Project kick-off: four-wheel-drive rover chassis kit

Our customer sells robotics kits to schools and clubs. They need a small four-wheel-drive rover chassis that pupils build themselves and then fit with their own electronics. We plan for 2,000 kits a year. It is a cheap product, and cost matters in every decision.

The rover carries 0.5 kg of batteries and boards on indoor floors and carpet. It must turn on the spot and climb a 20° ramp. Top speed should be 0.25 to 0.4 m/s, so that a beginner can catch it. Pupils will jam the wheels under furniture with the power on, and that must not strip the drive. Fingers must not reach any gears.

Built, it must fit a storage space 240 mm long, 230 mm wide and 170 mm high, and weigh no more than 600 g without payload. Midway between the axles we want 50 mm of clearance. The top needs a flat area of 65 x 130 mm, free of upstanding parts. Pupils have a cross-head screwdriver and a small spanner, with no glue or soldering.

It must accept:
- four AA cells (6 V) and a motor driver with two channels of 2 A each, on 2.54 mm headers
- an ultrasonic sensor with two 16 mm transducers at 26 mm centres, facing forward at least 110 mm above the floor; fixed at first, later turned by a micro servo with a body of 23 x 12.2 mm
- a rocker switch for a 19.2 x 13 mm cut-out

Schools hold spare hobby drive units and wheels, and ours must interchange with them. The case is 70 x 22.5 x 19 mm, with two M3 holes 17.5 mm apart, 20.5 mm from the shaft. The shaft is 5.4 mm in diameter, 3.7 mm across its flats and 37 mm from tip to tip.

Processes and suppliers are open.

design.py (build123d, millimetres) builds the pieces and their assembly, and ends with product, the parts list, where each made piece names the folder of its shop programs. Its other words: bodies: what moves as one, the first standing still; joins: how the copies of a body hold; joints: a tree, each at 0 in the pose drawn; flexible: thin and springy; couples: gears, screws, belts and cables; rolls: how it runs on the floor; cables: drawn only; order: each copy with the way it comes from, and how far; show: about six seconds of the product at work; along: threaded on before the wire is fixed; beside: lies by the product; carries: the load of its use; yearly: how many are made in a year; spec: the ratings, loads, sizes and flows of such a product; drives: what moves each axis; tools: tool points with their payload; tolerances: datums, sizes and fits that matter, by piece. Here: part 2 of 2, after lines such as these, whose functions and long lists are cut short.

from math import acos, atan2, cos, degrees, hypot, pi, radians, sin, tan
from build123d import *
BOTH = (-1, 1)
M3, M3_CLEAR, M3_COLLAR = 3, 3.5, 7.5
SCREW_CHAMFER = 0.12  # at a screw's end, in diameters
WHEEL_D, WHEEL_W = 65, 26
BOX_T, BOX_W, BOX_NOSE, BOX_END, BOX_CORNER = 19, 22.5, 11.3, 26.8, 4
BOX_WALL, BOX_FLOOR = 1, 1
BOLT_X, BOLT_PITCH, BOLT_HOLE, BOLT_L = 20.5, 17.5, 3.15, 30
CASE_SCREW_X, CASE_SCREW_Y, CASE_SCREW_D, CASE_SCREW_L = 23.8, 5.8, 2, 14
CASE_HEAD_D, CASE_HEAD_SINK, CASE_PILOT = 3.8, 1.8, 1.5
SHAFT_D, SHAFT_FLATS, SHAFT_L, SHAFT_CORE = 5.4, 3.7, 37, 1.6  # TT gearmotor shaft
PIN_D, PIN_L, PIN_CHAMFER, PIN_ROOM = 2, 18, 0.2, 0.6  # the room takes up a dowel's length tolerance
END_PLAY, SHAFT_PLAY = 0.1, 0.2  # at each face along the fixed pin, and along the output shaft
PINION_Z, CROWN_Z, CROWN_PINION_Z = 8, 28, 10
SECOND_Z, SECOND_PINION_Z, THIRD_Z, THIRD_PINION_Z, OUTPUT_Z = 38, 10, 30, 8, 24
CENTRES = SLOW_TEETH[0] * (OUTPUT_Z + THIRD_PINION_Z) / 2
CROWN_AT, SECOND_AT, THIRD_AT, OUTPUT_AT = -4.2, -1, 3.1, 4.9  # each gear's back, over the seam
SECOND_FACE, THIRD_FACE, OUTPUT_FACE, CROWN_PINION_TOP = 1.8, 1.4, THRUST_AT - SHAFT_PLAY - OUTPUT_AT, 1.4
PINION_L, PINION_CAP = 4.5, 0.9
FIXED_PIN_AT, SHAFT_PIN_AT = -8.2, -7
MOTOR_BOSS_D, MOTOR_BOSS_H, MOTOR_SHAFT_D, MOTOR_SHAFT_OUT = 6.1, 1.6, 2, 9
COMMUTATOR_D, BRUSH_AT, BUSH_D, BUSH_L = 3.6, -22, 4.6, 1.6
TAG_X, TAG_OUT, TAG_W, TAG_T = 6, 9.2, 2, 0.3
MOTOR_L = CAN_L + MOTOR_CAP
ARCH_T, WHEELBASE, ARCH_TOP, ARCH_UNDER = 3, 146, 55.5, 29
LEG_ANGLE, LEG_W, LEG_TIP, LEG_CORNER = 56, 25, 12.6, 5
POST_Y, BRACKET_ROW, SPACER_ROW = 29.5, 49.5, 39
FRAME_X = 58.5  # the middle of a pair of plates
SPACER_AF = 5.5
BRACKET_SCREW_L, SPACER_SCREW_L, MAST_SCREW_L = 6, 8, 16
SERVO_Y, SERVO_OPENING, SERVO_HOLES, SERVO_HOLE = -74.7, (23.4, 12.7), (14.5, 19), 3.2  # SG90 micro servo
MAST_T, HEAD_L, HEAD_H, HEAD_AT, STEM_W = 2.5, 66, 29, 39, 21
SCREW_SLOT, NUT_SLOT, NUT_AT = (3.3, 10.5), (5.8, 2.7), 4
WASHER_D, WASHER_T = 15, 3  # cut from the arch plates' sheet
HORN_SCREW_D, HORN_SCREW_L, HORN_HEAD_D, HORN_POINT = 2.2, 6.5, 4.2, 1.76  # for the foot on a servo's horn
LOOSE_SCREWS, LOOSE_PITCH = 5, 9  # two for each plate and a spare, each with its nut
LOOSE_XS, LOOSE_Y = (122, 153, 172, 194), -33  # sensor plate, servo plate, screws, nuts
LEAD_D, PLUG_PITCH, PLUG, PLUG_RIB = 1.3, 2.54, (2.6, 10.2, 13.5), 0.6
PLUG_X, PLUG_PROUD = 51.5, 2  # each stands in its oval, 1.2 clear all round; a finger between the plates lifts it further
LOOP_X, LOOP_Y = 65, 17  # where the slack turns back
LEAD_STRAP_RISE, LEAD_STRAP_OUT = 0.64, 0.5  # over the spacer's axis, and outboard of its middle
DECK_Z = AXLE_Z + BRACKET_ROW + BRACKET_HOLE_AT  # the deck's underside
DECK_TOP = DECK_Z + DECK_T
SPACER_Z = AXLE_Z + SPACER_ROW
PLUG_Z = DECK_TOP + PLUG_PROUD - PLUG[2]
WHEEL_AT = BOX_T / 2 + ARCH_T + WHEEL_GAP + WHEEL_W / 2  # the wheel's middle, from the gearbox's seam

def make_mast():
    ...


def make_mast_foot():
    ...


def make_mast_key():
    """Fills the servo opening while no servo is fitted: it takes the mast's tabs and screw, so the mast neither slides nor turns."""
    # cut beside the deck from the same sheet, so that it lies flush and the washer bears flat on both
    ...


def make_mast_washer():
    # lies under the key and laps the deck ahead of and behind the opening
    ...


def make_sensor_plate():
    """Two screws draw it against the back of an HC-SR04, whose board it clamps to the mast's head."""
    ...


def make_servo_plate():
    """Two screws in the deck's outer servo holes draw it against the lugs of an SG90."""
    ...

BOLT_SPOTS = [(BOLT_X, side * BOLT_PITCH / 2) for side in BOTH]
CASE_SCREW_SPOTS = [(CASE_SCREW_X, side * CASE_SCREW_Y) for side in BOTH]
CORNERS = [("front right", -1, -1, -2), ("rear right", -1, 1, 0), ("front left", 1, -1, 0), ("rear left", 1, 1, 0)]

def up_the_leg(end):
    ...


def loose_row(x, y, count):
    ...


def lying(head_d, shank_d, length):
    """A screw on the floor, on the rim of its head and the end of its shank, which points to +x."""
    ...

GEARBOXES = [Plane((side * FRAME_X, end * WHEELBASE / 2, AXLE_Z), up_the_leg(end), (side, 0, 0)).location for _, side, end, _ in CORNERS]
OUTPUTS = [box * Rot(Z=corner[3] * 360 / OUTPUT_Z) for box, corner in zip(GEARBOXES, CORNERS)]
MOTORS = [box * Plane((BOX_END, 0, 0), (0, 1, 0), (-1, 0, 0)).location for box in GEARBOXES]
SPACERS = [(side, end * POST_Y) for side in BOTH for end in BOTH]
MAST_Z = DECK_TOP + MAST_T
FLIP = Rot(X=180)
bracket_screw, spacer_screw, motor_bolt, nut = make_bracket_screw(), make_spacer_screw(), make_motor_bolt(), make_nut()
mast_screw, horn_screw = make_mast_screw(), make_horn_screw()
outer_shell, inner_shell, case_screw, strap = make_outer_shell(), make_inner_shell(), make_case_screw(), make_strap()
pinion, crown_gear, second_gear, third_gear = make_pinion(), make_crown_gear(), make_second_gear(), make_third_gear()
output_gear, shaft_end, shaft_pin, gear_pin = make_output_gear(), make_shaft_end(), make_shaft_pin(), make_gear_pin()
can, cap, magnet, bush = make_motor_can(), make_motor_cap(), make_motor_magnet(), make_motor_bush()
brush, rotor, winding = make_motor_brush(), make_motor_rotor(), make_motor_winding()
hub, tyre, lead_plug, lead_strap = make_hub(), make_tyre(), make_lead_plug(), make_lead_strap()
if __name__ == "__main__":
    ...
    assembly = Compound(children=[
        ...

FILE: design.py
        *[box * Pos(x, y, BOX_T / 2 + ARCH_T) * motor_bolt for box in GEARBOXES for x, y in BOLT_SPOTS],  # Motor bolt
        *[box * Pos(x, y, -BOX_T / 2 - ARCH_T) * FLIP * nut for box in GEARBOXES for x, y in BOLT_SPOTS],  # Nut
        Pos(0, SERVO_Y, DECK_TOP) * make_mast_foot(),  # Mast foot-1
        Pos(0, SERVO_Y + MAST_T / 2, MAST_Z) * Rot(X=90) * make_mast(),  # Mast-1
        Pos(0, SERVO_Y, MAST_Z + NUT_AT) * Rot(Z=90) * nut,  # Nut-9
        Pos(0, SERVO_Y, DECK_Z) * make_mast_key(),  # Mast key-1
        Pos(0, SERVO_Y, DECK_Z - WASHER_T) * make_mast_washer(),  # Mast washer-1
        Pos(0, SERVO_Y, DECK_Z - WASHER_T) * FLIP * mast_screw,  # Mast screw-1
        *[box * outer_shell for box in GEARBOXES],  # Outer shell
        *[box * FLIP * inner_shell for box in GEARBOXES],  # Inner shell
        *[box * Pos(x, y, BOX_T / 2 - CASE_HEAD_SINK) * case_screw for box in GEARBOXES for x, y in CASE_SCREW_SPOTS],  # Case screw
        *[box * strap for box in GEARBOXES],  # Strap
        *[box * Pos(CENTRES, 0, FIXED_PIN_AT) * gear_pin for box in GEARBOXES],  # Gear pin
        *[shaft * Pos(0, 0, SHAFT_PIN_AT) * shaft_pin for shaft in OUTPUTS],  # Shaft pin
        *[box * Pos(CENTRES, 0, CROWN_AT) * crown_gear for box in GEARBOXES],  # Crown gear
        *[box * Pos(0, 0, SECOND_AT) * second_gear for box in GEARBOXES],  # Second gear
        *[box * Pos(CENTRES, 0, THIRD_AT) * third_gear for box in GEARBOXES],  # Third gear
        *[shaft * Pos(0, 0, OUTPUT_AT) * output_gear for shaft in OUTPUTS],  # Output gear
        *[shaft * Pos(0, 0, SECOND_AT - SHAFT_PLAY) * FLIP * shaft_end for shaft in OUTPUTS],  # Shaft end
        *[motor * Pos(0, 0, MOTOR_SHAFT_OUT) * pinion for motor in MOTORS],  # Pinion
        *[motor * can for motor in MOTORS],  # Motor can
        *[motor * cap for motor in MOTORS],  # Motor cap
        *[motor * Rot(Z=turn) * magnet for motor in MOTORS for turn in (0, 180)],  # Motor magnet
        *[motor * Pos(0, 0, z) * bush for motor in MOTORS for z in (0, -MOTOR_L - 1.2)],  # Motor bush
        *[motor * Pos(0, 0, BRUSH_AT) * Rot(Y=turn) * brush for motor in MOTORS for turn in (0, 180)],  # Motor brush
        *[motor * rotor for motor in MOTORS],  # Motor rotor
        *[motor * winding for motor in MOTORS],  # Motor winding
        *[shaft * Pos(0, 0, WHEEL_AT) * hub for shaft in OUTPUTS],  # Hub
        *[box * Pos(0, 0, WHEEL_AT) * Rot(Z=LEG_ANGLE * end * side) * tyre for box, (_, side, end, _) in zip(GEARBOXES, CORNERS)],  # Tyre
        *[Pos(side * PLUG_X, 0, PLUG_Z) * Rot(Z=90 - 90 * side) * lead_plug for side in BOTH],  # Lead plug
        *[Pos(side * (FRAME_X + LEAD_STRAP_OUT), y, SPACER_Z + LEAD_STRAP_RISE) * Rot(Z=90) * lead_strap for side, y in SPACERS],  # Lead strap
        Pos(LOOSE_XS[0], LOOSE_Y) * Rot(Z=90) * make_sensor_plate(),  # Sensor plate-1
        Pos(LOOSE_XS[1], LOOSE_Y) * Rot(Z=90) * make_servo_plate(),  # Servo plate-1
        *[spot * lying(M3_COLLAR, M3, MAST_SCREW_L - SCREW_CHAMFER * M3) * mast_screw for spot in loose_row(LOOSE_XS[2], LOOSE_Y, LOOSE_SCREWS)],  # Mast screw
        *[spot * nut for spot in loose_row(LOOSE_XS[3], LOOSE_Y, LOOSE_SCREWS)],  # Nut
        *[spot * lying(HORN_HEAD_D, HORN_SCREW_D, HORN_SCREW_L - HORN_POINT) * horn_screw for spot in loose_row(LOOSE_XS[2], LOOSE_Y + LOOSE_SCREWS * LOOSE_PITCH, 2)],  # Horn screw
    ])


def made(folder, material, finish, **more):
    return {"folder": folder, "material": material, "finish": finish, **more}


def motor_part(material, finish, grams):
    return {"bought": "brushed DC motor FA-130 with side tags and knurled shaft, 6 V, 12500 rpm, 1 A at stall", "material": material, "finish": finish, "grams": grams}


def m3_thread(male, end):
    return [{"male": male, "d": M3, "pitch": 0.5, "from": [0, 0, 0], "to": [0, 0, end]}]


def m3_screw(kind, length, grams, patch=True):
    # Polycarbonate creeps, and liquid thread lock cracks it, so the frames' screws have a nylon patch
    return {"bought": f"{kind} M3x{length}" + ", nylon locking patch" * patch, "material": "steel", "finish": "zinc steel", "grams": grams,
            "threads": m3_thread(True, -length)}


def held(x, z, under, over):
    """A round face at this point of a piece's xz plane, and how far its diameter may stray."""
    return {"at": [x, 0, z], "size": [-under, over]}


def copies(name, *numbers):
    return [f"{name}-{n}" for n in numbers]


def pair(name, n):
    """The two copies that belong to corner, plate or side n."""
    return copies(name, 2 * n - 1, 2 * n)


def point(place, x=0, y=0, z=0):
    return list((place * Pos(x, y, z)).position)


def put(names, way, travel):
    return {"put": [names] if isinstance(names, str) else names, "from": list(way), "travel": travel}


def gearmotor_steps(n, side, end):
    out, up = Vector(side, 0, 0), up_the_leg(end)
    motor = [f"Motor can-{n}", f"Motor cap-{n}", f"Motor rotor-{n}", f"Motor winding-{n}",
             *pair("Motor magnet", n), *pair("Motor bush", n), *pair("Motor brush", n)]
    return {"group": f"gearmotor {n}", "steps": [
        {"put": [f"Inner shell-{n}"]},
        put(f"Gear pin-{n}", out, 25),
        {"group": f"shaft {n}", "steps": [{"put": [f"Shaft end-{n}"]}, put(f"Shaft pin-{n}", out, 15)]},
        put(f"@shaft {n}", out, 35),
        put(f"Crown gear-{n}", out, 25),
        {"group": f"motor {n}", "steps": [{"put": motor}, put(f"Pinion-{n}", -up, 10)]},
        put(f"@motor {n}", out, 25),
        put(f"Second gear-{n}", out, 20),
        put(f"Third gear-{n}", out, 15),
        put(f"Output gear-{n}", out, 15),
        put(f"Outer shell-{n}", out, 25),
        put(pair("Case screw", n), out, 20),
        put(f"Strap-{n}", up, 30),
    ]}


def frame_steps(n, side):
    out, outer, inner = Vector(side, 0, 0), 2 * n - 1, 2 * n
    return {"group": f"frame {n}", "steps": [
        {"put": [f"Arch plate-{outer}"]},
        put(pair("Bracket", outer) + pair("Spacer", n), -out, 15),
        put(pair("Bracket screw", outer) + pair("Spacer screw", n), out, 15),
        *[step for k in (outer, inner) for step in (gearmotor_steps(k, *CORNERS[k - 1][1:3]), put(f"@gearmotor {k}", -out, 35))],
        {"put": pair("Lead strap", n), "in_place": "tied"},
        {"group": f"inner plate {n}", "steps": [
            {"put": [f"Arch plate-{inner}"]}, put(pair("Bracket", inner), -out, 15), put(pair("Bracket screw", inner), out, 15)]},
        put(f"@inner plate {n}", -out, 20),
        put(pair("Spacer screw", n + 2), -out, 15),
        put(pair("Motor bolt", outer) + pair("Motor bolt", inner), out, 40),
        put(pair("Nut", outer) + pair("Nut", inner), -out, 15),
        put(f"Lead plug-{n}", (0, 0, 1), 20),  # it stands up on its leads, and passes through its oval as the frame meets the deck
    ]}


def leads(box, side, end):
    """A motor's two leads: from its tags to the strap on the spacer, through a loop of slack, and into the plug from below.

    Red is on the same tag of every motor, so that both wheels of a side turn the same way.
    """
    inboard, rise = -(TAG_OUT - 0.75), list(up_the_leg(end))
    outward, onward, back = [side, 0, 0], [0, -end, 0], [0, end, 0]
    tied, loop = SPACER_Z + (SPACER_AF + LEAD_D) / 2, SPACER_Z - 1 - 2 * end  # the front pair's loop crosses over the rear pair's
    for tag, colour in (-1, "red plastic"), (1, "black plastic"):
        upper = -tag * side * end  # 1 for the lead from the higher tag, -1 for the other
        across, beside = tag * (TAG_X + 0.2), upper * LEAD_D / 2
        run = [
            (FRAME_X - 5.5 - beside, POST_Y + 4.5, tied + 2.2 + 2 * upper, [0.4 * side, -end, -0.2 - 0.4 * upper]),
            (FRAME_X, POST_Y - beside, tied, outward),
            (LOOP_X - beside, POST_Y - 7.5, (tied + loop) / 2, [0, -end, (loop - tied) / 7.5]),
            (LOOP_X - beside, POST_Y - 16, loop, onward),
            (LOOP_X - beside, -LOOP_Y, loop, onward),
            ((LOOP_X + PLUG_X) / 2, -LOOP_Y - 6 + beside, (loop + tied) / 2 + beside, [-side, 0, 0.3]),
            (PLUG_X, -LOOP_Y, PLUG_Z - 7.5 + upper * PLUG_PITCH / 2, back),
            (PLUG_X, -PLUG_PITCH * (1 + upper / 2), PLUG_Z, [0, 0, 1]),
        ]
        yield {"d": LEAD_D, "finish": colour, "through": [
            ["chassis", point(box, BOX_END - BRUSH_AT + TAG_W / 2, across, inboard), rise],
            *[["chassis", [side * x, end * y, z], way] for x, y, z, way in run]]}


NUMBERED = [(n, name, side, end, box) for n, ((name, side, end, _), box) in enumerate(zip(CORNERS, GEARBOXES), 1)]
AXLE = [1, 0, 0]
RATIO = CROWN_Z / PINION_Z * SECOND_Z / CROWN_PINION_Z * THIRD_Z / SECOND_PINION_Z * OUTPUT_Z / THIRD_PINION_Z
MOTOR_RPM = 11400  # unloaded, on the 5.5 V that the buyer's driver leaves of 6
WHEEL_SPEED = round(MOTOR_RPM / RATIO * 6)  # degrees a second: 95 rpm
LOOSE = ["Sensor plate-1", "Servo plate-1", *pair("Horn screw", 1),
         *copies("Mast screw", *range(2, 2 + LOOSE_SCREWS)), *copies("Nut", *range(10, 10 + LOOSE_SCREWS))]
COLLAR_SCREW = "pan head screw with collar DIN 967"
BLACK_PC, WHITE_ACETAL, YELLOW_ABS = ("polycarbonate", "black plastic"), ("acetal (POM)", "white plastic"), ("ABS", "yellow plastic")

product = {
    "name": "Four wheel drive rover robot chassis",
    "yearly": 2000,
    "pieces": {
        "Deck": made("deck", *BLACK_PC),
        "Arch plate": made("arch_plate", *BLACK_PC),
        "Mast": made("mast", *BLACK_PC),
        "Mast foot": made("mast_foot", *BLACK_PC),
        "Mast key": made("mast_key", *BLACK_PC),
        "Mast washer": made("mast_washer", *BLACK_PC),
        "Sensor plate": made("sensor_plate", *BLACK_PC),
        "Servo plate": made("servo_plate", *BLACK_PC),
        "Bracket": made("bracket", "steel DC01", "zinc steel"),
        "Hub": made("hub", *YELLOW_ABS),
        "Tyre": made("tyre", "TPE", "black rubber"),
        "Outer shell": made("outer_shell", *YELLOW_ABS),
        "Inner shell": made("inner_shell", *YELLOW_ABS),
        "Strap": made("strap", "TPU", "clear", flexible=True),
        "Pinion": made("pinion", *WHITE_ACETAL),
        "Crown gear": made("crown_gear", *WHITE_ACETAL),
        "Second gear": made("second_gear", *WHITE_ACETAL),
        "Third gear": made("third_gear", *WHITE_ACETAL),
        "Output gear": made("output_gear", *WHITE_ACETAL),
        "Shaft end": made("shaft_end", *WHITE_ACETAL),
        "Shaft pin": made("shaft_pin", "bolt steel 23MnB4", "blackened steel"),
        "Motor can": motor_part("steel", "zinc steel", 6),
        "Motor cap": motor_part("nylon", "black plastic", 0.7),
        "Motor magnet": motor_part("ferrite", "dark grey paint", 2.2),
        "Motor bush": motor_part("sintered bronze", "bronze", 0.15),
        "Motor brush": motor_part("phosphor bronze", "copper", 0.07),
        "Motor rotor": motor_part("steel", "steel", 3.8),
        "Motor winding": motor_part("copper", "copper", 1.7),
        "Gear pin": {"bought": f"ISO2338 {PIN_D}x{PIN_L}"},
        "Case screw": {"bought": f"TAPPING {CASE_SCREW_D}x{CASE_SCREW_L}"},
        "Motor bolt": m3_screw("pan head screw ISO 7045", BOLT_L, 1.7),
        "Nut": {"bought": "ISO4032 M3"},
        "Bracket screw": m3_screw(COLLAR_SCREW, BRACKET_SCREW_L, 0.8),
        "Spacer screw": m3_screw(COLLAR_SCREW, SPACER_SCREW_L, 0.9),
        "Mast screw": m3_screw(COLLAR_SCREW, MAST_SCREW_L, 1.2, patch=False),  # it runs free, so that fingers feel it seat
        "Horn screw": {"bought": f"TAPPING {HORN_SCREW_D}x{HORN_SCREW_L}"},
        "Spacer": {"bought": f"hexagon standoff M3 x {BOX_T}, female-female, 5.5 across flats, brass", "material": "brass", "finish": "brass",
                   "grams": 3.1, "threads": m3_thread(False, BOX_T)},
        "Lead plug": {"bought": "Molex SL plug with polarising ribs, 4 pins at 2.54, 3 A", "material": "nylon", "finish": "black plastic", "grams": 0.5},
        "Lead strap": {"bought": "hook-and-loop strap, back to back, 5 x 40, 1.2 thick, nylon", "material": "nylon", "finish": "black plastic", "grams": 0.2, "flexible": True},
    },
    # The moulds' core pins are ground to suit the first shots, which keeps the gears' play small and lets every knurl bite
    "tolerances": {
        **{gear: {"features": [held(0, 1, 0.03, 0.035)]} for gear in ("Crown gear", "Second gear", "Third gear")},
        **{stub: {"features": [held(0, 3, 0.03, 0.035), held(SHAFT_D / 2, BOX_T / 2 - back, 0.04, 0.04)]}
           for stub, back in (("Output gear", OUTPUT_AT), ("Shaft end", SHAFT_PLAY - SECOND_AT))},
        **{half: {"features": [held(0, BOX_T / 2 - BOX_FLOOR / 2, 0.04, 0.04), held(CENTRES, z, 0.03, 0.035)]}
           for half, z in (("Outer shell", BOX_T / 2), ("Inner shell", -FIXED_PIN_AT - 1))},
        "Pinion": {"features": [held(0, -PINION_L, 0.015, 0.05)]},
        "Shaft pin": {"datums": [[0, 0, 0]], "features": [held(PIN_D / 2, PIN_L / 2, 0.025, 0.025), {"at": [0, 0, PIN_L], "place": 0.1}]},
    },
    "bodies": {"chassis": ["Deck-1"], **{body: members for n, name, *_ in NUMBERED for body, members in {
        f"{name} wheel": [f"Output gear-{n}", f"Shaft pin-{n}", f"Shaft end-{n}", f"Hub-{n}", f"Tyre-{n}"],
        f"{name} third gear": [f"Third gear-{n}"],
        f"{name} second gear": [f"Second gear-{n}"],
        f"{name} crown gear": [f"Crown gear-{n}"],
        f"{name} rotor": [f"Motor rotor-{n}", f"Motor winding-{n}", f"Pinion-{n}"],
    }.items()}},
    "joins": [join for n, *_ in NUMBERED for join in (
        [f"Gear pin-{n}", f"Inner shell-{n}", "press"],
        [f"Shaft pin-{n}", f"Shaft end-{n}", "press"],
        [f"Shaft pin-{n}", f"Output gear-{n}", "press"],
        [f"Motor rotor-{n}", f"Pinion-{n}", "press"],
        [f"Output gear-{n}", f"Hub-{n}", "press"],
        [f"Hub-{n}", f"Tyre-{n}", "press"],  # stretched on over the flange, and held by its own tension
        [f"Strap-{n}", f"Outer shell-{n}", "snap"],  # stretched until its windows drop over the hooks
        [f"Strap-{n}", f"Inner shell-{n}", "snap"],
        [f"Lead strap-{n}", f"Spacer-{n}", "tie"],  # it squeezes the motor's two leads onto the spacer
    )],
    "joints": [{"name": f"{name} {part}", "type": "hinge", "on": "chassis", "moves": f"{name} {part}", "at": point(box, x, 0, z), "axis": axis}
               for _, name, side, end, box in NUMBERED for part, x, z, axis in (
        ("wheel", 0, 0, AXLE),
        ("third gear", CENTRES, THIRD_AT + THIRD_FACE, AXLE),
        ("second gear", 0, SECOND_AT + SECOND_FACE, AXLE),
        ("crown gear", CENTRES, 0, AXLE),
        ("rotor", BOX_END, 0, list(up_the_leg(end) * side)),
    )],
    "couples": [{"follows": f"{name} {follows}", "drive": f"{name} {drive}", "ratio": ratio, "between": [f"{a}-{n}", f"{b}-{n}"]}
                for n, name, *_ in NUMBERED for follows, drive, ratio, a, b in (
        ("third gear", "wheel", -OUTPUT_Z / THIRD_PINION_Z, "Third gear", "Output gear"),
        ("second gear", "third gear", -THIRD_Z / SECOND_PINION_Z, "Second gear", "Third gear"),
        ("crown gear", "second gear", -SECOND_Z / CROWN_PINION_Z, "Crown gear", "Second gear"),
        ("rotor", "crown gear", CROWN_Z / PINION_Z, "Pinion", "Crown gear"),
    )],
    # On the full 6 V the motor stalls at 3.3 mN m; through 119.7 to 1 at 65% that is 0.25 N m. The rated 0.08 N m draws 0.4 A.
    "drives": [{"joint": f"{name} wheel", "by": [f"Motor can-{n}", f"Motor rotor-{n}"], "rated": 0.08, "peak": 0.25, "speed": WHEEL_SPEED}
               for n, name, *_ in NUMBERED],
    "rolls": {"along": [0, -1, 0], "wheels": [[f"{name} wheel", f"Tyre-{n}"] for n, name, *_ in NUMBERED]},
    "tools": [{"on": "Deck-1", "at": [0, 0, DECK_TOP], "payload_kg": 0.5}],
    "carries": [{"on": ["Deck-1"], "newtons": 5}],
    # One rail, 6 V and 4 A at stall, from the buyer's four AA cells, rocker switch (the stop) and dual H-bridge; the kit has none of these.
    # Right channel, 2 A: Lead plug-1. Its ways, from the rear: red and black of the front motor, red and black of the rear motor.
    # Left channel, 2 A: Lead plug-2, the same turned half round. The driver joins red to red, and feeds the two sides opposite ways to go ahead.
    # Each motor draws 0.15 A running free and 1 A stalled, over two 24 AWG leads that are soldered to its tags and crimped in the plug.
    # The slack lets 55 mm of lead be drawn up through each oval, to a driver in the deck's middle. There is no brake, encoder or sensor.
    "cables": [lead for _, _, side, end, box in NUMBERED for lead in leads(box, side, end)],
    # The buyer screws the kit together: the frames' collar screws to 0.25 N m and the motor bolts to 0.1, over the patch's drag.
    # The mast screw is done up finger tight, 0.03 N m: its 50 N press the nut on its ledges with 9 MPa, and the key holds the aim.
    # The gears are greased before the shells close, and the leads are soldered on before the plates hide the tags; neither is a step
    "order": [
        {"put": ["Deck-1"]},
        *[step for n, side in enumerate(BOTH, 1) for step in (
            frame_steps(n, side), put(f"@frame {n}", (0, 0, -1), 30),
            put(pair("Bracket screw", 2 * n + 3) + pair("Bracket screw", 2 * n + 4), (0, 0, 1), 15))],
        put("Mast foot-1", (0, 0, 1), 15),
        {"group": "mast", "steps": [{"put": ["Mast-1"]}, put("Nut-9", (0, -1, 0), 10)]},
        put("@mast", (0, 0, 1), 15),
        put("Mast key-1", (0, 0, -1), 15),
        put("Mast washer-1", (0, 0, -1), 15),
        put("Mast screw-1", (0, 0, -1), 25),
        *[step for n, _, side, *_ in NUMBERED for step in (
            {"group": f"wheel {n}", "steps": [{"put": [f"Hub-{n}"]}, put(f"Tyre-{n}", (side, 0, 0), 35)]},
            put(f"@wheel {n}", (side, 0, 0), 25))],
        put(LOOSE, (0, 0, 1), 15),
    ],
    "beside": LOOSE,
    "show": [
        {"move": {"roll": 300}, "seconds": 2},
        {"move": {"roll": -150}, "seconds": 2.5},
        {"move": {"roll": 0}, "seconds": 1.5},
    ],
    "spec": {"grams": 490, "volts": 6, "size": [WHEELBASE + WHEEL_D, 2 * (FRAME_X + WHEEL_AT) + WHEEL_W, MAST_Z + HEAD_AT + HEAD_H / 2]},
}
